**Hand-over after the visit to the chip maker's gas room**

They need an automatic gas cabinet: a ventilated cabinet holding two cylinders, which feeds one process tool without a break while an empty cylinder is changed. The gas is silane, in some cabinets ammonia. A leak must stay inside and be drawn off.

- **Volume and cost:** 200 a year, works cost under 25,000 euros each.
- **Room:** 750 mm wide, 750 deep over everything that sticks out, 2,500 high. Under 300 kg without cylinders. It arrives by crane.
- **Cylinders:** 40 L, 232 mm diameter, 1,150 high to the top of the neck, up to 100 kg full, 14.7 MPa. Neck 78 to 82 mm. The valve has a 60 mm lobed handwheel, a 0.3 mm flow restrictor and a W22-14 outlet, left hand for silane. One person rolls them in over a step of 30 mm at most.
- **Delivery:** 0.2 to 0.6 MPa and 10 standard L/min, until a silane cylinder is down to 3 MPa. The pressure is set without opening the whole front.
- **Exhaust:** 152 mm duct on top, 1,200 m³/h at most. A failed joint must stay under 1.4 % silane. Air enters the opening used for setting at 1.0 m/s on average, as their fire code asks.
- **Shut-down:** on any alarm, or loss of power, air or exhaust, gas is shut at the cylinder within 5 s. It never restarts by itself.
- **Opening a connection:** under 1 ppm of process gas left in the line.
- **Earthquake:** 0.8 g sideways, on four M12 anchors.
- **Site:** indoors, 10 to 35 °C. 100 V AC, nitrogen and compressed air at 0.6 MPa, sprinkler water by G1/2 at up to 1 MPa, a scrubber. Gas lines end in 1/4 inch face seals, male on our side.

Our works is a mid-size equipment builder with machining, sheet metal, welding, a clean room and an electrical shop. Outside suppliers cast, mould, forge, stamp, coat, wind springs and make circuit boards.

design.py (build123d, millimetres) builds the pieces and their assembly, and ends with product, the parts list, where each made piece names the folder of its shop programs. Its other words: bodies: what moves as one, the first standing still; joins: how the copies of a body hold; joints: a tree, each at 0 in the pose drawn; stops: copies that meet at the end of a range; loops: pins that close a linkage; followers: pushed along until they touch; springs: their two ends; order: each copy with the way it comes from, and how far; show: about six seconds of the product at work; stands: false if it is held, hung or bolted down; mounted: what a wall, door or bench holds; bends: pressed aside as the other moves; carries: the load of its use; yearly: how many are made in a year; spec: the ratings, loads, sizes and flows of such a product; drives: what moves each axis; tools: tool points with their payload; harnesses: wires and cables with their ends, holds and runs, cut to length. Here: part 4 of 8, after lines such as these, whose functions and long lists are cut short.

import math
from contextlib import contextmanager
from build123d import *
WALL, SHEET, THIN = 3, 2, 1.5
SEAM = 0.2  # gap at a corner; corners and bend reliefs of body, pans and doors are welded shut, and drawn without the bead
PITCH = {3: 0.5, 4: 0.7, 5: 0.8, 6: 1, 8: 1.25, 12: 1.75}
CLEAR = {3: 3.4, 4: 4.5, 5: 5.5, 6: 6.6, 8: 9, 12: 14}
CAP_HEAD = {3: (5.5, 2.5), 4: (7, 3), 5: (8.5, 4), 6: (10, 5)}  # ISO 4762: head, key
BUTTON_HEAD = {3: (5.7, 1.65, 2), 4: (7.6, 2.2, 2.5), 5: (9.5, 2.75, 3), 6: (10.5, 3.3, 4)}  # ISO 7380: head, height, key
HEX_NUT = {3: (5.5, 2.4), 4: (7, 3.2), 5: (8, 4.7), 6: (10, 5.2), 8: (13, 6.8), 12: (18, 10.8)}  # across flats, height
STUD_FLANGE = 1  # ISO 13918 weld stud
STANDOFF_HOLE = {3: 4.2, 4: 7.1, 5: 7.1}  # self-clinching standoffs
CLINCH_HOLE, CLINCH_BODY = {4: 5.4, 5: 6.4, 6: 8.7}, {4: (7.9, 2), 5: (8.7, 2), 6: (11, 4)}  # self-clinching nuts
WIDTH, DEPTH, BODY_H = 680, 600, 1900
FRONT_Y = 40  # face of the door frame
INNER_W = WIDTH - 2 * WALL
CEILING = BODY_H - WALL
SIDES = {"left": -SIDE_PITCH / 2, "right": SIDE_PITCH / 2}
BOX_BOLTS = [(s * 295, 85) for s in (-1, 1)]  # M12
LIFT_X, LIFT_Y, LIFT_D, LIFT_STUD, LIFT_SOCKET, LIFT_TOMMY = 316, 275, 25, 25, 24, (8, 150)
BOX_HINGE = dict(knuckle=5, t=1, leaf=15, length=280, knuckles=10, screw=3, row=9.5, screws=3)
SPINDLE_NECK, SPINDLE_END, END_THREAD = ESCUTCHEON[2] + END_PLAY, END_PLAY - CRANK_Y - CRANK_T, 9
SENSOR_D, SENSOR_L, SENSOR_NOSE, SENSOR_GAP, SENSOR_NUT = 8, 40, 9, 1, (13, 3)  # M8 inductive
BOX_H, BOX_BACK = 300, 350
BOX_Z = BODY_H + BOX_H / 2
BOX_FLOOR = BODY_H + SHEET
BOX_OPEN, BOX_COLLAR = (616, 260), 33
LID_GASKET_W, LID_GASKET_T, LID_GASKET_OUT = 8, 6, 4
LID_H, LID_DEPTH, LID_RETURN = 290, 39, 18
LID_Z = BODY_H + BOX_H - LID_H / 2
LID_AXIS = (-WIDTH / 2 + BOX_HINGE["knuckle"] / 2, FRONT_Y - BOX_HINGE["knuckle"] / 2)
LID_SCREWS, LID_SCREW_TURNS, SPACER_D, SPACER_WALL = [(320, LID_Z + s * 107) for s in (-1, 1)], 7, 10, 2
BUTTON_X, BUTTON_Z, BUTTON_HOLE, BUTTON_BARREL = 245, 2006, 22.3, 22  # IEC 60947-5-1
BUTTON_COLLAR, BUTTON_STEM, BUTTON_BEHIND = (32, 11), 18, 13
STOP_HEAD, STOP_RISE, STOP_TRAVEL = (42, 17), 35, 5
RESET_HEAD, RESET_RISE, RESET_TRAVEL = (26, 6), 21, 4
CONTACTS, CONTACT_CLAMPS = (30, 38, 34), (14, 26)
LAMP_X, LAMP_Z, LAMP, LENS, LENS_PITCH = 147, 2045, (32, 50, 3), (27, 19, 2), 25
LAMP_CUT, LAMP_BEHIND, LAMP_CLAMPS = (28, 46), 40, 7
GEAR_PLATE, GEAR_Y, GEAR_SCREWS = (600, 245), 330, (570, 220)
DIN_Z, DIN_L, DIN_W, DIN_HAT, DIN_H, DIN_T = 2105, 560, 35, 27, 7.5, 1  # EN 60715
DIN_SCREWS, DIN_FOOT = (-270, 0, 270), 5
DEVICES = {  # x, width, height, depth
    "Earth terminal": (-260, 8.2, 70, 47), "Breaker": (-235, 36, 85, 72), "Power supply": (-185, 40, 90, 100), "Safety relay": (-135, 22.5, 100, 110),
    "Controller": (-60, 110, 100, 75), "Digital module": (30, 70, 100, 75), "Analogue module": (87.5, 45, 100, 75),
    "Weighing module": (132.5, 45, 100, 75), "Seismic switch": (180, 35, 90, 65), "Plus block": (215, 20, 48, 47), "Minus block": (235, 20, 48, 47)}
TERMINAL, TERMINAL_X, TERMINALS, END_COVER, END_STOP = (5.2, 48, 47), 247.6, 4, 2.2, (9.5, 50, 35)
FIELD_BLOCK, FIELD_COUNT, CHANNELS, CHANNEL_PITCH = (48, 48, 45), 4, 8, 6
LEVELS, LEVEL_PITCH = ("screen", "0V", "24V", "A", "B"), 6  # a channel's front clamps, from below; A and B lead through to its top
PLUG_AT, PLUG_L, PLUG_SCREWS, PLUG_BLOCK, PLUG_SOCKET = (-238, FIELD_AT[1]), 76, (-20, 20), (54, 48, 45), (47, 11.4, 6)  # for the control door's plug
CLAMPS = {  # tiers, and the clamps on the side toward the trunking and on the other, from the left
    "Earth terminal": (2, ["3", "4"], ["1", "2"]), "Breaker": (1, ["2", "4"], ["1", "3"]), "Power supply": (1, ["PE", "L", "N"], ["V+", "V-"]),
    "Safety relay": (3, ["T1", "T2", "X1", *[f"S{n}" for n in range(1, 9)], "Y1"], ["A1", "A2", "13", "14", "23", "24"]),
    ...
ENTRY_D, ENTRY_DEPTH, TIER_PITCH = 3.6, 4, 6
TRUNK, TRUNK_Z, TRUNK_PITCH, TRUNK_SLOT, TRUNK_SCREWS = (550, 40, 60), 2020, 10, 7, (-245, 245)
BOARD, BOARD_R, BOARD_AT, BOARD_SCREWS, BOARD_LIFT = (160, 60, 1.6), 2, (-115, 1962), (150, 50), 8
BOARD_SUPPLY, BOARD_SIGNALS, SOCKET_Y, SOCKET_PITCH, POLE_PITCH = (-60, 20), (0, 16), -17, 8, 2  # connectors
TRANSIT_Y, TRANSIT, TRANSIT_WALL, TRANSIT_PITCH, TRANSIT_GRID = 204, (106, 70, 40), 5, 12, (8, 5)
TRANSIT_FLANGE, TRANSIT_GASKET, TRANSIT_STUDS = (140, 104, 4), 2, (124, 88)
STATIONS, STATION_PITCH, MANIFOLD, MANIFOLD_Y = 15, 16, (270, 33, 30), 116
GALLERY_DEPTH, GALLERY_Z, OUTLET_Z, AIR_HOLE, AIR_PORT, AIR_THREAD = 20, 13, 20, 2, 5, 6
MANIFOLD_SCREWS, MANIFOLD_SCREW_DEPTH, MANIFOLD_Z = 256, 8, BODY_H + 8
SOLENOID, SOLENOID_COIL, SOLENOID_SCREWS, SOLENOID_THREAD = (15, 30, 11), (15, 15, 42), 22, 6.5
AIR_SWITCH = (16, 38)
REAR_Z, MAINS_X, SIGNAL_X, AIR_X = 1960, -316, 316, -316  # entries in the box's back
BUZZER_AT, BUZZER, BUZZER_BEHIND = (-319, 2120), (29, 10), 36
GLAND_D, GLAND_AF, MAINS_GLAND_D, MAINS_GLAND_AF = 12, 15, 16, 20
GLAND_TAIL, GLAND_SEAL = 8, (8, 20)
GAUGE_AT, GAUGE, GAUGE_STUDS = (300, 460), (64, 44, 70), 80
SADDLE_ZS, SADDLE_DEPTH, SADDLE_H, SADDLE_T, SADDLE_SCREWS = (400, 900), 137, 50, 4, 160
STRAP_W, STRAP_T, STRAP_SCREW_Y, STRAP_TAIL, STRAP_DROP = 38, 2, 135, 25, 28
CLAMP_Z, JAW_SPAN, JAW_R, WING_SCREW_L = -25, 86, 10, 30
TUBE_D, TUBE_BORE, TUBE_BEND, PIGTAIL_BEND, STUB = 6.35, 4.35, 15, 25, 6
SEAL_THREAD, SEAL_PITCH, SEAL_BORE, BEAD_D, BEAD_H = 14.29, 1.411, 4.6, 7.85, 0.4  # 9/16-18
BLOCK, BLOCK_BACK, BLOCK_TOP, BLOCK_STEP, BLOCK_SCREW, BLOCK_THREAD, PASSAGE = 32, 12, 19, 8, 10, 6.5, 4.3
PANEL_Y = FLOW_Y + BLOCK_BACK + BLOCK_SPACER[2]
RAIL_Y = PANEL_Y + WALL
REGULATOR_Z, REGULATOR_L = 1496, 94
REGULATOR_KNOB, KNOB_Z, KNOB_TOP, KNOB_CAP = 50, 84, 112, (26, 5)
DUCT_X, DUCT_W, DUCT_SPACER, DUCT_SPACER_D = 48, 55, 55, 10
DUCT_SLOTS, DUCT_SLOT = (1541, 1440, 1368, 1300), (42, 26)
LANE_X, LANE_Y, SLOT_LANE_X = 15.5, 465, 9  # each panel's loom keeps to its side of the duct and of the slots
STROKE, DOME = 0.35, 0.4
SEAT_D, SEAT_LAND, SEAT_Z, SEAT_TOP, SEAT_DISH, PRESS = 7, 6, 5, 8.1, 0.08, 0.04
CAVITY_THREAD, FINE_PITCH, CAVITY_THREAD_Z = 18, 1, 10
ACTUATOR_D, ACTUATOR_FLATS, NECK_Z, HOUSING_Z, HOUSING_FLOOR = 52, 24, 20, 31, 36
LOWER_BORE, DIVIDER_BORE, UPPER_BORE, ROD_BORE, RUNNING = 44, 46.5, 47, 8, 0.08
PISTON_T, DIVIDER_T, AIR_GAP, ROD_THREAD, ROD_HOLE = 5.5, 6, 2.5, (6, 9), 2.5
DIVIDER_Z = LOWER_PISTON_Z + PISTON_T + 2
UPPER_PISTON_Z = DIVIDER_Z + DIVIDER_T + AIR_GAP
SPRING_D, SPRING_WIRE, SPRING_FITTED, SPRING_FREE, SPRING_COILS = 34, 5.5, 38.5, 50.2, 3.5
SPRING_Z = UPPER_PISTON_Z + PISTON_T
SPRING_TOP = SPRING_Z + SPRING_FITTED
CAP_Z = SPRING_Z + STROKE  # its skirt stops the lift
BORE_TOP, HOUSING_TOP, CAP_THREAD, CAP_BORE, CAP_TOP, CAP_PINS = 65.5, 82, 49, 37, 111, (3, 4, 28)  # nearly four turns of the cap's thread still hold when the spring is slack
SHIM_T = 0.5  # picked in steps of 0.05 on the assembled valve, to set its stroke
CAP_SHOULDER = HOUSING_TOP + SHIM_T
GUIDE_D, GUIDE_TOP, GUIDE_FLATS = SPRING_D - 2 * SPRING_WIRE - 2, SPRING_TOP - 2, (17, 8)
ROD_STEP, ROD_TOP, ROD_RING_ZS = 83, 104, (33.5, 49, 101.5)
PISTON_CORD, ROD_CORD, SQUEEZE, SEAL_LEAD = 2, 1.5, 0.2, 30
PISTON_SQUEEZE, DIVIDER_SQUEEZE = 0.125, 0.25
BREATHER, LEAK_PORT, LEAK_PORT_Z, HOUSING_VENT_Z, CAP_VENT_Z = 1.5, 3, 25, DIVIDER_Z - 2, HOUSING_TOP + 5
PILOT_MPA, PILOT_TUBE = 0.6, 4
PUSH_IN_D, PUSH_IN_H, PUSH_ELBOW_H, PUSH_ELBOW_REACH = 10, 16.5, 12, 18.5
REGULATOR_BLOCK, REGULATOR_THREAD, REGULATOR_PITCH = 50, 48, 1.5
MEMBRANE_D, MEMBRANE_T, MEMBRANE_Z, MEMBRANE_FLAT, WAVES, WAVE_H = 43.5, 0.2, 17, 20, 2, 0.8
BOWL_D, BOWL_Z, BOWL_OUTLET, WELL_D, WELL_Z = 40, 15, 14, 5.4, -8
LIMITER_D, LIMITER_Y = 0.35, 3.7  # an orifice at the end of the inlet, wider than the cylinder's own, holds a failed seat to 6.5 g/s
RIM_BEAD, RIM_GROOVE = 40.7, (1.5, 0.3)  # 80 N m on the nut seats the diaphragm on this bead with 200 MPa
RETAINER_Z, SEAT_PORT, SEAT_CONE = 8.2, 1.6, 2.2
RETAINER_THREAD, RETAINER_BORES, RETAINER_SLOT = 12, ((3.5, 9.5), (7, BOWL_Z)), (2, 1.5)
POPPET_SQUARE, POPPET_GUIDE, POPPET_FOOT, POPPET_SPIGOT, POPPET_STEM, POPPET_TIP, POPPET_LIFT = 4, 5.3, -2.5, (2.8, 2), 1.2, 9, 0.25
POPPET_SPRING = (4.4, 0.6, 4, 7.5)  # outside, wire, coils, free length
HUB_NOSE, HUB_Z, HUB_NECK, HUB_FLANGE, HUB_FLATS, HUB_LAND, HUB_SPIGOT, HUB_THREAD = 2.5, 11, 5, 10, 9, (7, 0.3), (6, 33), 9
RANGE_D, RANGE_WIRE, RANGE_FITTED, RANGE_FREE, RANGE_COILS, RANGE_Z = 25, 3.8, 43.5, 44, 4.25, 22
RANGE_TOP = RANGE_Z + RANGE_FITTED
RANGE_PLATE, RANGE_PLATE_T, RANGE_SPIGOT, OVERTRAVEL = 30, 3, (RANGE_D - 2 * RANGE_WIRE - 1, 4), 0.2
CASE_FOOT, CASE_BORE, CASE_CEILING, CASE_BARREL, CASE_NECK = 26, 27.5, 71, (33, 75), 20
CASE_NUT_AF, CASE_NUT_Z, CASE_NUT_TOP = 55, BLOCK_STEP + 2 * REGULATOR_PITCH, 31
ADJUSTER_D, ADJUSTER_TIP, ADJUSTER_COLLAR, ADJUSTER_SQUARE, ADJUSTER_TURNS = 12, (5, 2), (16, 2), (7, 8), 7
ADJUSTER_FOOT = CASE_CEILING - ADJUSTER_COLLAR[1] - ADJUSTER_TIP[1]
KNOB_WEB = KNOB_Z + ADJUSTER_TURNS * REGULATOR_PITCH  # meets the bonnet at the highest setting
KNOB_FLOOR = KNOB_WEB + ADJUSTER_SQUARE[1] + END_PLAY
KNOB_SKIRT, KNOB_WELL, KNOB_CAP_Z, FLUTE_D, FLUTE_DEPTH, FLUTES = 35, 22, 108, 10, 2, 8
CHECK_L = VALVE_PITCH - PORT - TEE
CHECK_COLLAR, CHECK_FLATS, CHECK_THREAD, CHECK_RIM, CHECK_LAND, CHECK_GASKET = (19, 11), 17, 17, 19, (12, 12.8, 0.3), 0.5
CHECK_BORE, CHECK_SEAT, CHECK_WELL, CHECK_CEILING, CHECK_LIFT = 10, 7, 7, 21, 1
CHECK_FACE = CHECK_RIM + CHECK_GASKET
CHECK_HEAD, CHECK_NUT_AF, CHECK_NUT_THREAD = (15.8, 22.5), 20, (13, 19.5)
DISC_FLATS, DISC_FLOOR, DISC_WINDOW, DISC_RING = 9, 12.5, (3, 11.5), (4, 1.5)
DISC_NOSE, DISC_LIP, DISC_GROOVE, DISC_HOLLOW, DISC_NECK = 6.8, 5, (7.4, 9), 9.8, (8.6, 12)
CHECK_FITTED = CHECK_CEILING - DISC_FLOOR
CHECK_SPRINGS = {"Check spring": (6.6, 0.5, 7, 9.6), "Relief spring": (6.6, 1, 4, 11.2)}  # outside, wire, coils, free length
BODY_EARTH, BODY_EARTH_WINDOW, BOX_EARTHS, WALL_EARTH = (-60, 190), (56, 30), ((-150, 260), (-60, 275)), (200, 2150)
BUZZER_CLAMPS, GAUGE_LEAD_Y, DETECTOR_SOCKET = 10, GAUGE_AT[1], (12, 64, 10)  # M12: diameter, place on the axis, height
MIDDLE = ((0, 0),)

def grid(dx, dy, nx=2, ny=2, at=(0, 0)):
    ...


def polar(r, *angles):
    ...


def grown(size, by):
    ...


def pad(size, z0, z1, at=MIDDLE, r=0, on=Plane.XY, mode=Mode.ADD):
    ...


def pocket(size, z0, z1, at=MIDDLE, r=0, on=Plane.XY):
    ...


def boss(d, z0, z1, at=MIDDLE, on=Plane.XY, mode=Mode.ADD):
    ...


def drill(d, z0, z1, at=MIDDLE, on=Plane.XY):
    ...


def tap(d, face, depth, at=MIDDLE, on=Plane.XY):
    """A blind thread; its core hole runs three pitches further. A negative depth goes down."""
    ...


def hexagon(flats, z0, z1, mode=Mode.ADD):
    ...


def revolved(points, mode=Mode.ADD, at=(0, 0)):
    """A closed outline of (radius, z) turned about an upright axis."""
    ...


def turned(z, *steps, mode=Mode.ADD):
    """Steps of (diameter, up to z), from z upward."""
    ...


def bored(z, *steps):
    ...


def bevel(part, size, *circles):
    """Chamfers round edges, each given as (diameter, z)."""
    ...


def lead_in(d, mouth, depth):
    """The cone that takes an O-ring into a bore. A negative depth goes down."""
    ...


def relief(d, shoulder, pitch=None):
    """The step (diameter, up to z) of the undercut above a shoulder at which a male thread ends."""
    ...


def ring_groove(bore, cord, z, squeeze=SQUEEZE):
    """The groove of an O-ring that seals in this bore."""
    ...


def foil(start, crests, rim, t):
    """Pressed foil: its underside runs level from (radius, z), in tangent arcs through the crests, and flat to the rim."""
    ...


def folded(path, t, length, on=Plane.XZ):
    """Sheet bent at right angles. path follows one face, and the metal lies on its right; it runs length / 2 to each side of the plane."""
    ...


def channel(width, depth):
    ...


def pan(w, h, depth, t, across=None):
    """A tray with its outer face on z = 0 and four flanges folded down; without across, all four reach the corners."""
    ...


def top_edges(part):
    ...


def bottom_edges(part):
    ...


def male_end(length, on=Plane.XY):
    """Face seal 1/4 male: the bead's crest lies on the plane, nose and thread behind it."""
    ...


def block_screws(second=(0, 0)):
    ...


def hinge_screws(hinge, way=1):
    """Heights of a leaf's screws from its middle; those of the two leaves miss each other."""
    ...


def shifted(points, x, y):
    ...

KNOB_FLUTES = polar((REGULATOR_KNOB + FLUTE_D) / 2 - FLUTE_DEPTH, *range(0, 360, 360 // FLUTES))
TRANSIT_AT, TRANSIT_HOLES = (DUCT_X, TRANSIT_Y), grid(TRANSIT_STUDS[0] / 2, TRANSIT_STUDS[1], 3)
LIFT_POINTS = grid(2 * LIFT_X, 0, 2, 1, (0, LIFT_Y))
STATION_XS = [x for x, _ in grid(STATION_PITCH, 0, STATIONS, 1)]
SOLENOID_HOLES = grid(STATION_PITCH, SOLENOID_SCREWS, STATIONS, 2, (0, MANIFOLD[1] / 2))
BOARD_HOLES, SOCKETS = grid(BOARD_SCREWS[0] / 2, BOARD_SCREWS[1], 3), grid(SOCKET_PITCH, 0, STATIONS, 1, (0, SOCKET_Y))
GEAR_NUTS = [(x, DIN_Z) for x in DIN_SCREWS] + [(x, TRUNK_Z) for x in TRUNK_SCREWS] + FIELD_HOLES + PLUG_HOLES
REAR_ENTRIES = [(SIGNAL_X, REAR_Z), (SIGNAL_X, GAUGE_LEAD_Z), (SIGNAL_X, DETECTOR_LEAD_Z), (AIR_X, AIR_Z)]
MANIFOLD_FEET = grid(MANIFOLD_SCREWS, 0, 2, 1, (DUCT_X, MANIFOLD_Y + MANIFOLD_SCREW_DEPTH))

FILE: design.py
def make_actuator_divider():
    with BuildPart() as divider:
        boss(DIVIDER_BORE + PRESS, DIVIDER_Z, DIVIDER_Z + DIVIDER_T)
        chamfer(bottom_edges(divider), 0.2)
        ring_groove(DIVIDER_BORE, PISTON_CORD, DIVIDER_Z + DIVIDER_T / 2, DIVIDER_SQUEEZE)
        drill(ROD_BORE, DIVIDER_Z, DIVIDER_Z + DIVIDER_T)
        lead_in(ROD_BORE, DIVIDER_Z, 1)
    return divider.part

def make_upper_piston():
    (d, length), skirt, guide = ROD_THREAD, UPPER_BORE - 2 * RUNNING, (GUIDE_D, GUIDE_TOP)
    with BuildPart() as piston:
        turned(UPPER_PISTON_Z, (skirt, SPRING_Z), guide, (ROD_BORE - RUNNING, ROD_TOP))
        bevel(piston, 0.3, (skirt, UPPER_PISTON_Z), (skirt, SPRING_Z), (ROD_BORE - RUNNING, ROD_TOP))
        bevel(piston, 1.5, guide)
        pocket((4, GUIDE_D), GUIDE_TOP - GUIDE_FLATS[1], GUIDE_TOP, grid(GUIDE_FLATS[0] + 4, 0, 2, 1))  # spanner flats
        ring_groove(UPPER_BORE, PISTON_CORD, UPPER_PISTON_Z + PISTON_T / 2, PISTON_SQUEEZE)
        ring_groove(ROD_BORE, ROD_CORD, ROD_RING_ZS[2])
        bored(UPPER_PISTON_Z, (d, UPPER_PISTON_Z + length + 2), (d - PITCH[d], ROD_STEP), (ROD_HOLE, ROD_TOP))
    return piston.part


def make_valve_spring():
    return washer(SPRING_D - 2 * SPRING_WIRE, SPRING_D, SPRING_FITTED)


def make_actuator_cap():
    """Its skirt centres it in the upper bore."""
    skirt, start, neck = UPPER_BORE - RUNNING, BORE_TOP + 0.5, CAP_SHOULDER - 2 * FINE_PITCH
    with BuildPart() as cap:
        turned(CAP_Z, (skirt, start), (CAP_THREAD, neck), relief(CAP_THREAD, neck, FINE_PITCH), (ACTUATOR_D, CAP_TOP))
        chamfer(top_edges(cap), 2)
        bevel(cap, 0.6, (skirt, CAP_Z), (CAP_THREAD, start))
        bored(CAP_Z, (CAP_BORE, SPRING_TOP), (ROD_BORE, ROD_TOP + 4 * STROKE), (AIR_PORT, CAP_TOP))
        lead_in(ROD_BORE, SPRING_TOP, 1)
        drill(BREATHER, 0, ACTUATOR_D, [(0, CAP_VENT_Z)], Plane.XZ)
        drill(CAP_PINS[0], CAP_TOP - CAP_PINS[1], CAP_TOP, grid(CAP_PINS[2], 0, 2, 1))  # for a pin spanner
    return cap.part


def make_stroke_shim():
    return washer(CAP_THREAD + 0.2, ACTUATOR_D, SHIM_T)


def make_o_ring(bore, cord):
    with BuildPart() as ring:
        Torus((bore + cord) / 2, cord / 2)
    return ring.part


def make_push_in_elbow():
    side = [(0, PUSH_ELBOW_H)]
    with BuildPart() as elbow:
        turned(-4, (5, 4), (PUSH_IN_D, PUSH_ELBOW_H + PUSH_IN_D / 2))
        hexagon(8, 0, 4)
        boss(PUSH_IN_D - 1, 0, PUSH_ELBOW_REACH, side, Plane.YZ)
        drill(PILOT_TUBE + 0.2, -2, PUSH_ELBOW_REACH, side, Plane.YZ)
        drill(2.5, -4, PUSH_ELBOW_H)
    return elbow.part


def make_push_in_fitting():
    with BuildPart() as fitting:
        turned(-4, (5, 0), (PUSH_IN_D - 0.2, PUSH_IN_H - 2), (PUSH_IN_D - 2, PUSH_IN_H))
        hexagon(PUSH_IN_D, 0, 4)
        bored(-4, (2.5, 2), (PILOT_TUBE + 0.2, PUSH_IN_H))
    return fitting.part


# ======== Regulator. Gas enters at -y, rises through the seat into the bowl under the diaphragm, and leaves at +y. ========
def make_regulator_body():
    bead, (wide, deep) = RIM_BEAD / 2, RIM_GROOVE
    with BuildPart() as body:
        pad((REGULATOR_BLOCK, REGULATOR_BLOCK), -BLOCK_BACK, BLOCK_STEP)
        turned(BLOCK_STEP, relief(REGULATOR_THREAD, BLOCK_STEP, REGULATOR_PITCH), (REGULATOR_THREAD, BLOCK_TOP))
        chamfer(top_edges(body), 1)
        for s in (-1, 1):
            male_end((REGULATOR_L - REGULATOR_BLOCK) / 2, Plane((0, s * REGULATOR_L / 2, 0), z_dir=(0, -s, 0)))
        bored(WELL_Z, (WELL_D, SEAT_Z), (SEAT_D, RETAINER_Z), (RETAINER_THREAD - FINE_PITCH, RETAINER_Z + 1.5 * FINE_PITCH), (RETAINER_THREAD, BOWL_Z),
              (BOWL_D, MEMBRANE_Z), (MEMBRANE_D + 0.2, BLOCK_TOP))
        revolved([(bead, MEMBRANE_Z), (bead, MEMBRANE_Z - deep), (bead + wide, MEMBRANE_Z - deep), (bead + wide, MEMBRANE_Z)], Mode.SUBTRACT)
        drill(SEAL_BORE, LIMITER_Y, REGULATOR_L / 2, on=Plane.XZ)
        drill(LIMITER_D, 0, LIMITER_Y, on=Plane.XZ)
        drill(SEAL_BORE, -REGULATOR_L / 2, SEAL_BORE / 2 - BOWL_OUTLET, on=Plane.XZ)
        drill(PASSAGE, 0, BOWL_Z, [(0, BOWL_OUTLET)])
        tap(5, -BLOCK_BACK, BLOCK_THREAD, block_screws())
    return body.part


def make_regulator_seat():
    """The retainer squeezes its flat top; the poppet's cone lies in its countersink."""
    port, cone, rim, top = SEAT_PORT / 2, SEAT_CONE / 2, SEAT_D / 2 + PRESS, RETAINER_Z + PRESS
    with BuildPart() as seat:
        revolved([(cone, SEAT_Z), (rim, SEAT_Z), (rim, top), (port, top), (port, SEAT_Z + cone - port)])
        chamfer(bottom_edges(seat), 0.2)
    return seat.part


def make_regulator_poppet():
    """Square bar, guided on its turned corners; gas passes the flats. The hub only touches the tip of its stem."""
    (d, length), guide, seat = POPPET_SPIGOT, POPPET_GUIDE / 2, SEAT_CONE / 2
    with BuildPart() as poppet:
        revolved([(0, POPPET_FOOT), (guide, POPPET_FOOT), (guide, SEAT_Z + seat - guide), (0, SEAT_Z + seat)])
        pad((POPPET_SQUARE, POPPET_SQUARE), POPPET_FOOT, POPPET_TIP, mode=Mode.INTERSECT)
        turned(POPPET_FOOT - length, (d, POPPET_FOOT), (POPPET_STEM, POPPET_TIP))
    return poppet.part


def make_poppet_spring():
    d, wire, _, _ = POPPET_SPRING
    return washer(d - 2 * wire, d, POPPET_FOOT - WELL_Z)


def make_seat_retainer():
    wide, deep = RETAINER_SLOT
    with BuildPart() as retainer:
        turned(RETAINER_Z, relief(RETAINER_THREAD, RETAINER_Z, FINE_PITCH), (RETAINER_THREAD, BOWL_Z))
        bevel(retainer, 0.5, (RETAINER_THREAD, RETAINER_Z + 2 * FINE_PITCH))
        bored(RETAINER_Z, *RETAINER_BORES)
        pocket((2 * RETAINER_THREAD, wide), BOWL_Z - deep, BOWL_Z)  # takes the driver, and passes the gas when the hub is on its stop
    return retainer.part


def make_diaphragm_hub():
    """A nut draws plate and diaphragm onto its narrow land, which seals metal to metal."""
    (d, top), (land, high) = HUB_SPIGOT, HUB_LAND
    with BuildPart() as hub:
        turned(POPPET_TIP, (HUB_NOSE, HUB_Z), (HUB_NECK, BOWL_Z + POPPET_LIFT), (HUB_FLANGE, MEMBRANE_Z - high), (land, MEMBRANE_Z), (d, top))
        chamfer(top_edges(hub), 0.7)
        pad((HUB_FLATS, 2 * HUB_FLANGE), HUB_Z, top, mode=Mode.INTERSECT)
    return hub.part


def make_regulator_diaphragm():
    quarter = (BOWL_D - MEMBRANE_FLAT) / (8 * WAVES)
    waves = [(MEMBRANE_FLAT / 2 + i * quarter, MEMBRANE_Z + (0, 0.5, 1, 0.5)[i % 4] * WAVE_H) for i in range(4 * WAVES + 1)]
    with BuildPart() as diaphragm:
        foil((HUB_SPIGOT[0] / 2 + 0.1, MEMBRANE_Z), waves, MEMBRANE_D / 2, MEMBRANE_T)
    return diaphragm.part


def make_diaphragm_plate():
    d, length = RANGE_SPIGOT
    with BuildPart() as plate:
        turned(MEMBRANE_Z + MEMBRANE_T, (MEMBRANE_FLAT, RANGE_Z - RANGE_PLATE_T), (RANGE_PLATE, RANGE_Z), (d, RANGE_Z + length))
        bevel(plate, 0.3, (MEMBRANE_FLAT, MEMBRANE_Z + MEMBRANE_T))
        chamfer(top_edges(plate), 1)
        drill(HUB_SPIGOT[0] + 0.1, MEMBRANE_Z, RANGE_Z + length)
    return plate.part


def make_range_spring():
    return washer(RANGE_D - 2 * RANGE_WIRE, RANGE_D, RANGE_FITTED)


def make_spring_button():
    d, length = RANGE_SPIGOT
    with BuildPart() as button:
        turned(RANGE_TOP - length, (d, RANGE_TOP), (RANGE_D, RANGE_TOP + RANGE_PLATE_T))
        chamfer(bottom_edges(button), 1)
        drill(ADJUSTER_TIP[0] + 0.2, ADJUSTER_FOOT, RANGE_TOP + RANGE_PLATE_T)
    return button.part


def make_regulator_bonnet():
    """Its rim clamps the diaphragm, and its shoulder takes the plate's whole thrust once the poppet has shut."""
    with BuildPart() as bonnet:
        turned(MEMBRANE_Z + MEMBRANE_T, (MEMBRANE_D, CASE_FOOT), CASE_BARREL, (CASE_NECK, KNOB_Z))
        bevel(bonnet, 1, CASE_BARREL, (CASE_NECK, KNOB_Z))
        bored(MEMBRANE_Z, (BOWL_D, RANGE_Z + OVERTRAVEL), (CASE_BORE, CASE_CEILING), (ADJUSTER_D, KNOB_Z))
        drill(BREATHER, 0, MEMBRANE_D, [(0, RANGE_TOP - RANGE_FITTED / 2)], Plane.XZ)
    return bonnet.part


def make_bonnet_nut():
    with BuildPart() as nut:
        boss(CASE_NUT_AF + 9, CASE_NUT_Z, CASE_NUT_TOP)
        chamfer(top_edges(nut), 4)
        hexagon(CASE_NUT_AF, CASE_NUT_Z, CASE_NUT_TOP, Mode.INTERSECT)
        bored(CASE_NUT_Z, (REGULATOR_THREAD, CASE_FOOT - 2 * REGULATOR_PITCH), (REGULATOR_THREAD + 0.2, CASE_FOOT), (CASE_BARREL[0] + 0.5, CASE_NUT_TOP))
    return nut.part


def make_adjusting_screw():
    side, length = ADJUSTER_SQUARE
    with BuildPart() as screw:
        turned(ADJUSTER_FOOT, (ADJUSTER_TIP[0], ADJUSTER_FOOT + ADJUSTER_TIP[1]), (ADJUSTER_COLLAR[0], CASE_CEILING),
               relief(ADJUSTER_D, CASE_CEILING, REGULATOR_PITCH), (ADJUSTER_D, KNOB_WEB))
        chamfer(top_edges(screw), 1)
        pad((side, side), KNOB_WEB, KNOB_WEB + length, r=0.5)
        tap(4, KNOB_WEB + length, -END_THREAD)
    return screw.part


def make_regulator_knob():
    with BuildPart() as knob:
        boss(REGULATOR_KNOB, KNOB_Z, KNOB_TOP)
        chamfer(top_edges(knob), 2)
        chamfer(bottom_edges(knob), 0.5)
        drill(FLUTE_D, KNOB_Z, KNOB_TOP, KNOB_FLUTES)
        drill(KNOB_SKIRT, KNOB_Z, KNOB_WEB)
        pocket((ADJUSTER_SQUARE[0] + 0.1, ADJUSTER_SQUARE[0] + 0.1), KNOB_WEB, KNOB_FLOOR)
        bored(KNOB_FLOOR, (KNOB_WELL, KNOB_CAP_Z), (KNOB_CAP[0], KNOB_TOP))
    return knob.part


def make_regulator_cap():
    with BuildPart() as cap:
        boss(KNOB_CAP[0] + 2 * PRESS, KNOB_CAP_Z, KNOB_CAP_Z + KNOB_CAP[1])
        chamfer(top_edges(cap) + bottom_edges(cap), 0.5)
    return cap.part


# ======== Check and relief valve. Gas passes the poppet's neck, enters its windows, and leaves through the spring. ========
def on_check_seat(d):
    """(radius, z) on the seat's cone."""
    return d / 2, CHECK_SEAT + (d - PASSAGE) / 2


def make_check_body():
    """Its rim is a narrow land, which seals on the soft gasket."""
    inner, outer, high = CHECK_LAND
    with BuildPart() as body:
        turned(0, (TUBE_D, STUB), CHECK_COLLAR, relief(CHECK_THREAD, CHECK_COLLAR[1], FINE_PITCH), (CHECK_THREAD, CHECK_RIM - 2 * high))
        revolved([(0, CHECK_RIM - 2 * high), (CHECK_THREAD / 2, CHECK_RIM - 2 * high), (outer / 2, CHECK_RIM), (0, CHECK_RIM)])
        pocket((4, CHECK_COLLAR[0]), STUB, CHECK_COLLAR[1], grid(CHECK_FLATS + 4, 0, 2, 1))  # spanner flats
        bored(0, (PASSAGE, on_check_seat(CHECK_BORE)[1]), (CHECK_BORE, CHECK_RIM - high), (inner, CHECK_RIM))
        revolved([on_check_seat(0), on_check_seat(CHECK_BORE), (0, on_check_seat(CHECK_BORE)[1])], Mode.SUBTRACT)
    return body.part


def make_check_gasket():
    return washer(CHECK_BORE + 0.5, CHECK_HEAD[0], CHECK_GASKET)


def make_check_cap():
    """The nut centres it and the gasket; its face, inside the land, stops the poppet."""
    inner, outer, high = CHECK_LAND
    with BuildPart() as cap:
        turned(CHECK_FACE + high, CHECK_HEAD, (TUBE_D, CHECK_L))
        bevel(cap, 0.3, CHECK_HEAD)
        revolved([(0, CHECK_FACE), (outer / 2, CHECK_FACE), (CHECK_HEAD[0] / 2, CHECK_FACE + high), (0, CHECK_FACE + high)])
        bored(CHECK_FACE, (inner, CHECK_FACE + high), (CHECK_WELL, CHECK_CEILING), (PASSAGE, CHECK_L))
    return cap.part


def make_check_nut():
    (mouth, thread_end), top = CHECK_NUT_THREAD, CHECK_L - STUB
    with BuildPart() as nut:
        boss(CHECK_NUT_AF + 4, mouth, top)
        chamfer(top_edges(nut) + bottom_edges(nut), 1.5)
        hexagon(CHECK_NUT_AF, mouth, top, Mode.INTERSECT)
        bored(mouth, (CHECK_THREAD, thread_end), (CHECK_THREAD - FINE_PITCH, CHECK_HEAD[1]), (CLEAR[6], top))
    return nut.part


def make_check_poppet():
    """Hexagon bar, guided on its turned corners. The O-ring is stretched over the lip on its nose; the cone behind it is the stop, and the neck feeds the windows."""
    (lip, shoulder), (window, high), top = DISC_GROOVE, DISC_WINDOW, CHECK_FACE + CHECK_LAND[2] - CHECK_LIFT
    root, guide, (neck, neck_top) = DISC_RING[0] / 2, CHECK_BORE - RUNNING, DISC_NECK
    with BuildPart() as poppet:
        revolved([(0, DISC_NOSE), (DISC_LIP / 2 - lip + DISC_NOSE, DISC_NOSE), (DISC_LIP / 2, lip), (root, lip), (root, shoulder),
                  (PASSAGE / 2 + shoulder - CHECK_SEAT, shoulder), on_check_seat(neck), (neck / 2, neck_top), (guide / 2, neck_top), (guide / 2, top), (0, top)])
        hexagon(DISC_FLATS, DISC_NOSE, top, Mode.INTERSECT)
        bored(DISC_HOLLOW, (PASSAGE, DISC_FLOOR), (CHECK_WELL, top))
        drill(window, -CHECK_BORE, CHECK_BORE, [(0, high)], Plane.XZ)
    return poppet.part


def make_check_spring(name):
    d, wire, _, _ = CHECK_SPRINGS[name]
    return washer(d - 2 * wire, d, CHECK_FITTED)


# ======== Control box ========
def make_box_hood():
    with BuildPart() as hood:
        folded(channel(WIDTH, BOX_H), SHEET, BOX_BACK - FRONT_Y)
        drill(LIFT_D + 1, -SHEET, 0, shifted(LIFT_POINTS, 0, -(BOX_BACK + FRONT_Y) / 2))  # closed with sealant
    return hood.part


def make_box_base():
    """Floor and back; y from the door's face."""
    back = Plane.XZ.offset(-BOX_BACK)
    with BuildPart() as base:
        folded([(BOX_BACK, BOX_H - SHEET), (BOX_BACK, 0), (FRONT_Y + SHEET, 0)], SHEET, WIDTH - 2 * SHEET, Plane.YZ)
        fillet(top_edges(base).filter_by(Axis.Y), SHEET)
        drill(CLEAR[12], 0, SHEET, BOX_BOLTS + LIFT_POINTS)
        pocket(grown(TRANSIT_FLANGE, 3), 0, SHEET, [TRANSIT_AT], 5)
        pocket(BODY_EARTH_WINDOW[::-1], 0, SHEET, shifted([BODY_EARTH], 0, (BODY_EARTH_WINDOW[0] - BODY_EARTH_WINDOW[1]) / 2), 5)
        drill(STANDOFF_HOLE[4], 0, SHEET, MANIFOLD_FEET)
        drill(6, 0, SHEET, BOX_EARTHS)
        drill(STANDOFF_HOLE[5], 0, SHEET, grid(*GEAR_SCREWS, at=(0, BOX_H / 2)), back)
        drill(GLAND_D + SEAM, 0, SHEET, shifted(REAR_ENTRIES, 0, -BODY_H), back)
        drill(MAINS_GLAND_D + SEAM, 0, SHEET, [(MAINS_X, REAR_Z - BODY_H)], back)
        drill(BUTTON_HOLE, 0, SHEET, shifted([BUZZER_AT], 0, -BODY_H), back)
    return base.part


def make_box_frame():
    with BuildPart() as frame:
        pad((WIDTH - 2 * SHEET, BOX_H - SHEET), -SHEET, 0, [(0, -SHEET / 2)], SHEET)
        pocket(BOX_OPEN, -SHEET, 0, r=5)
        drill(CLINCH_HOLE[5], -SHEET, 0, shifted(LID_SCREWS, 0, -BOX_Z))
        drill(CLEAR[BOX_HINGE["screw"]], -SHEET, 0, [(LID_AXIS[0] + BOX_HINGE["row"], LID_Z - BOX_Z + z) for z in hinge_screws(BOX_HINGE)])
    return frame.part


def make_box_collar():
    """Half of the rim round the opening, on which the door's gasket seals."""
    x, y = BOX_OPEN[0] / 2, BOX_OPEN[1] / 2
    with BuildPart() as collar:
        folded([(SEAM - x, y + SHEET), (x + SHEET, y + SHEET), (x + SHEET, -y - SHEET)], SHEET, BOX_COLLAR)
    return collar.part


def make_lid_gasket():
    with BuildPart() as gasket:
        pad(grown(BOX_OPEN, LID_GASKET_OUT), 0, LID_GASKET_T)
        pocket(grown(BOX_OPEN, LID_GASKET_OUT - LID_GASKET_W), 0, LID_GASKET_T)
    return gasket.part


def make_box_door():
    half, hinge_side = WIDTH / 2, FRONT_Y - BOX_HINGE["knuckle"]
    with BuildPart() as lid:
        pan(WIDTH, LID_H, LID_DEPTH, WALL, [(LID_RETURN - half, -hinge_side), (-half, -hinge_side), (-half, 0), (half, 0), (half, -LID_DEPTH)])
        pocket((2 * LID_RETURN, LID_H), -LID_DEPTH, -hinge_side, [(-half, 0)])  # room to swing
        drill(BUTTON_HOLE, -WALL, 0, grid(2 * BUTTON_X, 0, 2, 1, (0, BUTTON_Z - LID_Z)))
        pocket(LAMP_CUT, -WALL, 0, grid(2 * LAMP_X, 0, 2, 1, (0, LAMP_Z - LID_Z)))
        drill(CLEAR[5], -WALL, 0, shifted(LID_SCREWS, 0, -LID_Z))
    return lid.part


def make_screw_sleeve():
    return washer(SPACER_D - 2 * SPACER_WALL, SPACER_D, FRONT_Y - WALL)


def button_body():
    with BuildPart() as body:
        turned(-BUTTON_BEHIND, (BUTTON_BARREL, 0), BUTTON_COLLAR)
        fillet(top_edges(body), 1.5)
        drill(BUTTON_STEM + 0.2, 0, BUTTON_COLLAR[1])
    return body.part


def button_head(size, rise, travel, round_over):
    with BuildPart() as head:
        turned(travel, (BUTTON_STEM, rise - size[1]), (size[0], rise))
        fillet(top_edges(head), round_over)
    return head.part


def button_contacts():
    with BuildPart() as contacts:
        pad(CONTACTS, -BUTTON_BEHIND - CONTACTS[2], -BUTTON_BEHIND, r=2)
        drill(6, -BUTTON_BEHIND - CONTACTS[2], 2 - BUTTON_BEHIND - CONTACTS[2], grid(*CONTACT_CLAMPS))
        boss(BUTTON_BARREL + 7, -BUTTON_BEHIND, -WALL)  # fixing ring
        drill(BUTTON_BARREL, -BUTTON_BEHIND - 1, -WALL)
    return contacts.part


def make_stop_head():
    return button_head(STOP_HEAD, STOP_RISE, STOP_TRAVEL, 10)


def make_reset_head():
    return button_head(RESET_HEAD, RESET_RISE, RESET_TRAVEL, 2)


def make_buzzer():
    with BuildPart() as buzzer:
        turned(-BUZZER_BEHIND, (BUTTON_BARREL - 2, -BUTTON_BEHIND), (BUTTON_BARREL, 0), BUZZER)
        fillet(top_edges(buzzer), 2)
        drill(2.5, 3, BUZZER[1], [*MIDDLE, *polar(7, *range(0, 360, 60))])
        drill(ENTRY_D, -BUZZER_BEHIND, ENTRY_DEPTH - BUZZER_BEHIND, grid(BUZZER_CLAMPS, 0, 2, 1))
    return buzzer.part


def make_buzzer_nut():
    return plain_nut(BUTTON_BARREL, 27, 6)


def make_twin_lamp():
    with BuildPart() as lamp:
        pad(LAMP, 0, LAMP[2], r=2)
        pocket(LENS, LAMP[2] - 1, LAMP[2], grid(0, LENS_PITCH, 1, 2), 1)
        pad(grown(LAMP_CUT, -0.1), -LAMP_BEHIND, 0)
        pad((10, LAMP_CUT[1] + 1), -WALL - 4, -WALL)  # spring catches
        drill(ENTRY_D, -LAMP_BEHIND, ENTRY_DEPTH - LAMP_BEHIND, grid(LAMP_CLAMPS, 0, 3, 1))
    return lamp.part


def make_lamp_lens():
    with BuildPart() as lens:
        pad(LENS, 0, LENS[2], r=1)
    return lens.part


def make_mounting_plate():
    with BuildPart() as plate:
        pad(GEAR_PLATE, -SHEET, 0, r=4)
        drill(CLEAR[5], -SHEET, 0, grid(*GEAR_SCREWS))
        drill(CLINCH_HOLE[4], -SHEET, 0, shifted(GEAR_NUTS, 0, -BOX_Z))
        drill(STANDOFF_HOLE[3], -SHEET, 0, shifted(BOARD_HOLES, BOARD_AT[0], BOARD_AT[1] - BOX_Z))
    return plate.part


def make_din_rail(length, screws):
    with BuildPart() as rail:
        pad((length, DIN_HAT), 0, DIN_H)
        pad((length, DIN_W), DIN_H - DIN_T, DIN_H)
        pocket((length, DIN_HAT - 2 * DIN_T), DIN_T, DIN_H)
        drill(CLEAR[4], 0, DIN_T, [(x, 0) for x in screws])
    return rail.part


def rail_foot(w):
    pocket((w, DIN_W + 0.2), -DIN_T - 0.1, 0)
    pocket((w, DIN_W - 1.2), -DIN_FOOT, 0)  # hook and latch


def make_rail_device(w, h, depth):
    """A device on the 35 mm rail, whose flanges' face is z = 0; terminals above and below."""
    with BuildPart() as device:
        pad((w, h), -DIN_FOOT, 0.7 * depth - DIN_FOOT)
        pad((w, h / 2), -DIN_FOOT, depth - DIN_FOOT)
        rail_foot(w)
        drill(3.4, 0.7 * depth - 8, depth, grid(TRUNK_PITCH, 0.8 * h, max(int(w // TRUNK_PITCH), 1), 2))
    return device.part


def device_size(piece):
    return DEVICES[piece][1:] if piece in DEVICES else {"Terminal": TERMINAL, "Sensor terminals": FIELD_BLOCK, "Door socket": PLUG_BLOCK}[piece]


def clamp_mouths(piece):
    """Where each wire enters a rail device, by the clamp's name."""
    (w, h, depth), (tiers, *sides), low = device_size(piece), CLAMPS[piece], piece in ("Sensor terminals", "Door socket")
    middle, mouths = ((1 if low else 0.7) * depth - DIN_FOOT) / 2, {}
    for names, y in zip(sides, (h / 2,) if low else (-h / 2, h / 2)):
        columns = math.ceil(len(names) / tiers) or 1
        mouths.update({name: (x, y, z) for name, (z, x) in zip(names, grid(TIER_PITCH, w / columns, tiers, columns, (middle, 0)))})
    return mouths


def wire_entries(piece):
    for x, y, z in clamp_mouths(piece).values():
        drill(ENTRY_D, -y - ENTRY_DEPTH, ENTRY_DEPTH - y, [(x, z)], Plane.XZ)


def socket_mouth(piece, x):
    """Under the device's raised front."""
    _, h, depth = device_size(piece)
    return x, -h / 4, 0.85 * depth - DIN_FOOT


def make_wired_device(piece, socket=None, xs=()):
    with BuildPart() as device:
        add(make_rail_device(*device_size(piece)))
        wire_entries(piece)
        for x, y, z in (socket_mouth(piece, x) for x in xs):
            pocket(socket, -y - socket[2], -y, [(x, z)], on=Plane.XZ)
    return device.part


def terminal_block(piece):
    """On a lower rail: the field's wires come from the front, the plate's from above. Gives the height of its face."""
    w, h, depth = device_size(piece)
    pad((w, h), -DIN_FOOT, depth - DIN_FOOT)
    rail_foot(w)
    wire_entries(piece)
    return depth - DIN_FOOT


def make_sensor_terminals():
    with BuildPart() as block:
        face = terminal_block("Sensor terminals")
        drill(ENTRY_D, face - ENTRY_DEPTH, face, grid(CHANNEL_PITCH, LEVEL_PITCH, CHANNELS, len(LEVELS)))
    return block.part


def make_door_socket():
    with BuildPart() as block:
        face = terminal_block("Door socket")
        pocket(PLUG_SOCKET, face - PLUG_SOCKET[2], face)
    return block.part


def make_wire_trunking():
    length, high, deep = TRUNK
    with BuildPart() as trunking:
        pad(TRUNK, 0, deep)
        pocket((length, high - 2 * THIN), THIN, deep)
        pocket((TRUNK_SLOT, high), 12, deep - 4, grid(TRUNK_PITCH, 0, length // TRUNK_PITCH, 1))
        for (x, _), fingers in ((BOARD_SUPPLY, 1), (BOARD_SIGNALS, 3)):  # broken out over the valve board's plugs
            pocket((fingers * TRUNK_PITCH, high), 12, deep - 4, [(BOARD_AT[0] + x, -high / 2)])
        drill(CLEAR[4], 0, THIN, [(x, 0) for x in TRUNK_SCREWS])
    return trunking.part


def make_trunking_lid():
    with BuildPart() as lid:
        pad((TRUNK[0], TRUNK[1] + 2 * THIN), TRUNK[2] - 4, TRUNK[2] + THIN)
        pocket(TRUNK, 0, TRUNK[2])
    return lid.part


def make_valve_board():
    with BuildPart() as board:
        pad(BOARD, 0, BOARD[2], r=BOARD_R)
        drill(3.2, 0, BOARD[2], BOARD_HOLES)
    return board.part


def transit_flange(z0, z1, opening, r):
    pad(TRANSIT_FLANGE, z0, z1, r=6)
    pocket(opening, -TRANSIT[2] / 2, TRANSIT[2] / 2, r=r)
    drill(CLEAR[4], z0, z1, TRANSIT_HOLES)

def make_transit_frame():
    """The roof's top is z = 0."""
    with BuildPart() as frame:
        pad(TRANSIT, -TRANSIT[2] / 2, TRANSIT[2] / 2, r=TRANSIT_WALL)
        transit_flange(TRANSIT_GASKET, TRANSIT_GASKET + TRANSIT_FLANGE[2], grown(TRANSIT, -TRANSIT_WALL), 0)
    return frame.part


def make_transit_gasket():
    with BuildPart() as gasket:
        transit_flange(0, TRANSIT_GASKET, grown(TRANSIT, 1), TRANSIT_WALL)
    return gasket.part


def make_transit_modules():
    with BuildPart() as block:
        pad(grown(TRANSIT, -TRANSIT_WALL), -TRANSIT[2] / 2, TRANSIT[2] / 2)
        for d, places in TRANSIT_BORES.items():
            drill(d, -TRANSIT[2] / 2, TRANSIT[2] / 2, shifted(places, -DUCT_X, -TRANSIT_Y))
    return block.part


def make_pilot_manifold():
    """Solenoid face on z = 0, foot on y = 0: one gallery from the supply to the pressure switch, and an outlet on top for each station."""
    length, high, deep = MANIFOLD
    outlets, gallery, core = [(x, -GALLERY_DEPTH) for x in STATION_XS], [(GALLERY_Z, -GALLERY_DEPTH)], AIR_PORT - PITCH[AIR_PORT]
    with BuildPart() as manifold:
        pad(MANIFOLD, -deep, 0, [(0, high / 2)])
        drill(core, -length / 2, length / 2, gallery, Plane.YZ)
        for s in (-1, 1):
            drill(AIR_PORT, s * length / 2, s * (length / 2 - AIR_THREAD), gallery, Plane.YZ)
        drill(core, -high, AIR_HOLE - OUTLET_Z, outlets, Plane.XZ)
        drill(AIR_PORT, -high, AIR_THREAD - high, outlets, Plane.XZ)
        drill(AIR_HOLE, -GALLERY_DEPTH, 0, [(x, y) for x in STATION_XS for y in (GALLERY_Z, OUTLET_Z)])
        tap(3, 0, -SOLENOID_THREAD, SOLENOID_HOLES)
        drill(CLEAR[4], -high, 0, grid(MANIFOLD_SCREWS, 0, 2, 1, (0, -MANIFOLD_SCREW_DEPTH)), Plane.XZ)
    return manifold.part


def make_air_switch():
    with BuildPart() as switch:
        turned(-4, (AIR_PORT, 6), AIR_SWITCH)
        chamfer(top_edges(switch), 2)
        hexagon(14, 0, 6)
        drill(AIR_HOLE, -4, 8)
    return switch.part


def make_pilot_solenoid():
    with BuildPart() as valve:
        pad(SOLENOID, 0, SOLENOID[2], r=1)
        pad(SOLENOID_COIL, 0, SOLENOID_COIL[2], r=1)
        drill(CLEAR[3], 0, SOLENOID[2], grid(0, SOLENOID_SCREWS, 1, 2))
        drill(AIR_HOLE, 0, 6, grid(0, OUTLET_Z - GALLERY_Z, 1, 2))
    return valve.part


def make_cable_gland(d, flats, cable):
    """Tightened, with its seal closed on the cable."""
    with BuildPart() as gland:
        turned(-GLAND_TAIL, (d, 5), (flats, GLAND_SEAL[1]))
        fillet(top_edges(gland), 3)
        hexagon(flats, 0, 4)
        bored(-GLAND_TAIL, (d - 4, GLAND_SEAL[0]), (cable, GLAND_SEAL[1]))
    return gland.part


def make_air_bulkhead():
    with BuildPart() as union:
        turned(-16, (GLAND_D, 0), (PUSH_IN_D, 12))
        hexagon(GLAND_AF, 0, 4)
        drill(PILOT_TUBE + 0.2, -16, 12)
    return union.part


def make_gland_nut():
    return plain_nut(GLAND_D, 17, 4)


def make_inductive_sensor():
    """The bracket's near face is z = 0; it senses toward +z."""
    with BuildPart() as sensor:
        boss(SENSOR_D, SENSOR_NOSE - SENSOR_L, SENSOR_NOSE)
    return sensor.part


def make_sensor_nut():
    return plain_nut(SENSOR_D, *SENSOR_NUT)


# ======== Standard fasteners ========
def washer(bore, d, t):
    with BuildPart() as ring:
        boss(d, 0, t)
        drill(bore, 0, t)
    return ring.part


def plain_nut(d, flats, high):
    with BuildPart() as nut:
        hexagon(flats, 0, high)
        drill(d, 0, high)
    return nut.part


def make_nut(d):
    return plain_nut(d, *HEX_NUT[d])


def make_lock_nut():
    with BuildPart() as nut:
        boss(12.2, 0, 9.2)
        chamfer(top_edges(nut), 0.9)
        hexagon(HEX_NUT[8][0], 0, HEX_NUT[8][1])
        drill(8, 0, 9.2)
    return nut.part


def make_pin(d, length):
    with BuildPart() as pin:
        boss(d, 0, length)
    return pin.part


def make_weld_stud(d, length):
    with BuildPart() as stud:
        turned(0, (d + 1.5, STUD_FLANGE), (d, length))
    return stud.part


def make_standoff(d, length):
    return washer(d, STANDOFF_HOLE[d], length)


def make_clinch_nut(d):
    with BuildPart() as nut:
        turned(-0.9, (CLINCH_HOLE[d], 0), CLINCH_BODY[d])
        drill(d, -0.9, CLINCH_BODY[d][1])
    return nut.part


def make_cap_screw(d, length):
    head, key = CAP_HEAD[d]
    with BuildPart() as screw:
        turned(-length, (d, 0), (head, d))
        hexagon(key, d / 2, d, Mode.SUBTRACT)
    return screw.part


def make_button_screw(d, length):
    head, high, key = BUTTON_HEAD[d]
    with BuildPart() as screw:
        turned(-length, (d, 0), (head, high))
        fillet(top_edges(screw), 0.8 * high)
        hexagon(key, 0.4 * high, high, Mode.SUBTRACT)
    return screw.part


def make_thumb_screw():
    with BuildPart() as screw:  # DIN 464 M6 x 12
        turned(-12, (6, 0), (12, 10), (24, 15))
        bevel(screw, 0.6, (24, 10), (24, 15))
    return screw.part


def make_knurled_nut():
    with BuildPart() as nut:  # DIN 466 M8
        turned(0, (16, 10.4), (32, 18.4))
        bevel(nut, 0.6, (32, 10.4), (32, 18.4))
        drill(8, 0, 18.4)
    return nut.part


def make_wing_screw():
    with BuildPart() as screw:  # DIN 316 M6
        revolved([(0, -WING_SCREW_L), (3, -WING_SCREW_L), (3, 0), (6.5, 0), (5.5, 8), (0, 8)])
        with BuildSketch(Plane.XZ):
            for s in (-1, 1):
                SlotCenterPoint((s * 9, 9.5), (s * 12, 12.5), 9)
        extrude(amount=1.5, both=True)
    return screw.part


def make_roof_bolt():
    with BuildPart() as bolt:
        boss(12, -20, 0)
        hexagon(HEX_NUT[12][0], 0, 7.5)
    return bolt.part


# ======== Places, joins and order of assembly ========
# Shoulder screws, the plunger, piston rods, the regulators' hub nuts and the screws in the ends of spindles and shafts go in with thread-locker, roof bolts and lifting posts with a locking sealant.
RIGHT, LEFT, REAR, FORE, UP, DOWN = (1, 0, 0), (-1, 0, 0), (0, 1, 0), (0, -1, 0), (0, 0, 1), (0, 0, -1)
PLACES, BODIES = {}, {"frame": []}
JOINS, JOINTS, STOPS, LOOPS, FOLLOWERS, SPRINGS, BENDS, DRIVES, HARNESSES, MATES = ([] for _ in range(10))


def at(point, z=UP, x=None):
    """A place: the piece's origin at the point, its own z and x along the given ways."""
    return Plane(point, x_dir=x or (REAR if z[0] else RIGHT), z_dir=z).location


def z_way(place, sign=1):
    return [round(sign * c, 6) for c in Plane(place).z_dir]


def spot(place, x=0, y=0, z=0):
    return tuple((place * Pos(x, y, z)).position)


def copy(piece, place, body="frame"):
    PLACES.setdefault(piece, []).append(place)
    name = f"{piece}-{len(PLACES[piece])}"
    BODIES.setdefault(body, []).append(name)
    return name


def join(kind, first, *others):
    JOINS.extend([first, other, kind] for other in others)


def joint(name, kind, on, point, axis, span=None, **more):
    JOINTS.append({"name": name, "type": kind, "on": on, "moves": name, "at": point, "axis": axis, **({"range": span} if span else {}), **more})


def stop(name, value, *between):
    STOPS.append({"joint": name, "at": value, "between": between})


def seated(spring, place, *ends):
    """A coil spring's two seats, each a body and a height on the place's axis."""
    SPRINGS.append({"copy": spring, **{end: [body, spot(place, z=z)] for end, (body, z) in zip(("from", "to"), ends)}})


class Bench:
    """The steps in which the cabinet, or a group that is built aside, goes together."""

    def __init__(self, name=None, body="frame"):
        self.name, self.body, self.steps = name, body, []

    def step(self, names, way, travel, **more):
        self.steps.append({"put": names, **({"from": way, "travel": travel} if self.steps and not more else more)})

    def put_all(self, piece, places, way=None, travel=40, to=None, by="weld", body=None, **more):
        """Copies that come in from one way: along their own z, unless another is given."""
        names = [copy(piece, place, body or self.body) for place in places]
        self.step(names, way or z_way(places[0]), travel, **more)
        for name in names:
            join(by, name, *([to] if isinstance(to, str) else to or []))
        return names

    def put(self, piece, place, *words, **more):
        return self.put_all(piece, [place], *words, **more)[0]

    def fit(self, group, way=None, travel=40, **more):
        first = not self.steps
        self.steps.append({"group": group.name, "steps": group.steps})
        self.steps.append({"put": ["@" + group.name], **(more if first or more else {"from": way, "travel": travel})})


# ---- Tie points, welded on before coating. All looms run from the device toward its terminals.
BOX_SIDE, HINGE_LOOM_X, DOOR_LOOM_Z, LID_LOOM_Z, COIL_LOOM_Y, MAINS_TIE_X = WIDTH / 2 - SHEET, -278, 1195, 2125, 52, -325
TIE_POINTS = {  # on each piece: the kind, its foot, the way it stands, the way the loom runs
    "Roof-1": {
        "left hanger": ("Tie tongue", (DUCT_X - LANE_X, 320, CEILING), DOWN, FORE), "right hanger": ("Tie tongue", (DUCT_X + LANE_X, 320, CEILING), DOWN, FORE),
        "left head hanger": ("Tie tongue", (-70, 195, CEILING), DOWN, RIGHT), "right head hanger": ("Tie tongue", (160, 190, CEILING), DOWN, LEFT),
        "header hanger": ("Tie tongue", (-50, 310, CEILING), DOWN, (1, -1, 0)), "door hanger": ("Tie tongue", (-70, 245, CEILING), DOWN, RIGHT),
        "hinge top": ("Tie bridge", (HINGE_LOOM_X, 165, CEILING), DOWN, REAR), "roof left": ("Tie bridge", (-195, 245, CEILING), DOWN, RIGHT),
        "flame tie": ("Tie bridge", (-110, 220, CEILING), DOWN, RIGHT), "heat tie": ("Tie bridge", (135, 305, CEILING), DOWN, (-1, -2, 0)),
        "roof right": ("Tie bridge", (215, 220, CEILING), DOWN, LEFT),
        "mains outside": ("Tie bridge", (MAINS_TIE_X, 565, BODY_H), UP, FORE), "site outside": ("Tie bridge", (330, GAUGE_AT[1], BODY_H), UP, FORE)},
    "Right wall-1": {"right wall": ("Tie bridge", (INNER_W / 2, 150, 1790), LEFT, UP)},
    **{f"Saddle rail-{i}": {f"{side} rail {i}": ("Tie bridge", (math.copysign(12, x), RAIL_Y, z - STRAP_DROP), FORE, UP) for side, x in SIDES.items()} for i, z in enumerate(SADDLE_ZS, 1)},
    **{f"Scale pan-{i}": {f"{side} pan": ("Tie bridge", (x, 335, WALL), UP, REAR)} for i, (side, x) in enumerate(SIDES.items(), 1)},
    **{f"Panel plate-{i}": {name: ("Panel tongue", (x, PANEL_Y, DUCT_SLOTS[row]), FORE, way) for name, (x, row) in tongues.items()} for i, way, tongues in (
        (1, RIGHT, {"left upper far": (-186, 0), "left upper": (-105, 0), "left lower": (-125, 2)}),
        (2, LEFT, {"right upper": (132, 0), "right lower far": (215, 2), "right lower": (125, 2)}))},
    "Door skin-1": {
        **{f"door {name}": ("Tie bridge", (x, WALL, DOOR_LOOM_Z), REAR, LEFT) for name, x in (("right", 200), ("middle", 0), ("left", -200))},
        "door low": ("Tie bridge", (HINGE_LOOM_X, WALL, 1050), REAR, UP), "door high": ("Tie bridge", (HINGE_LOOM_X, WALL, 1170), REAR, UP)},
    "Hatch seat-1": {"seat": ("Tie bridge", (275, 2 * WALL, 1370), REAR, DOWN), "hinge foot": ("Tie tongue", (HINGE_LOOM_X, 2 * WALL, 1340), REAR, UP)},
    "Box door-1": {
        **{f"lid {name}": ("Tie bridge", (x, WALL, LID_LOOM_Z), REAR, LEFT) for name, x in (("right", 195), ("lamp", 95), ("middle", -50), ("left", -195))},
        "lid hinge": ("Tie tongue", (HINGE_LOOM_X, WALL, 2095), REAR, DOWN)},
    "Box base-1": {
        "box hinge": ("Tie bridge", (-205, 64, BOX_FLOOR), UP, RIGHT), "box plug": ("Tie bridge", (-170, 175, BOX_FLOOR), UP, REAR),
        **{f"coils {n}": ("Tie bridge", (DUCT_X + x - 34, COIL_LOOM_Y, BOX_FLOOR), UP, LEFT) for n, x in enumerate(STATION_XS[::5], 1)},
        "board tie": ("Tie bridge", (BOARD_AT[0], 215, BOX_FLOOR), UP, REAR), "air switch tie": ("Tie bridge", (205, 180, BOX_FLOOR), UP, LEFT),
        "air tie": ("Tie bridge", (-275, 215, BOX_FLOOR), UP, FORE),
        "exhaust tie": ("Tie bridge", (232, 208, BOX_FLOOR), UP, LEFT), "gas tie": ("Tie bridge", (232, 194, BOX_FLOOR), UP, LEFT)},
    "Box hood-1": {"mains inside": ("Tie bridge", (-BOX_SIDE, 300, 2020), RIGHT, UP), "site inside": ("Tie bridge", (BOX_SIDE, 305, 2090), LEFT, UP)}}
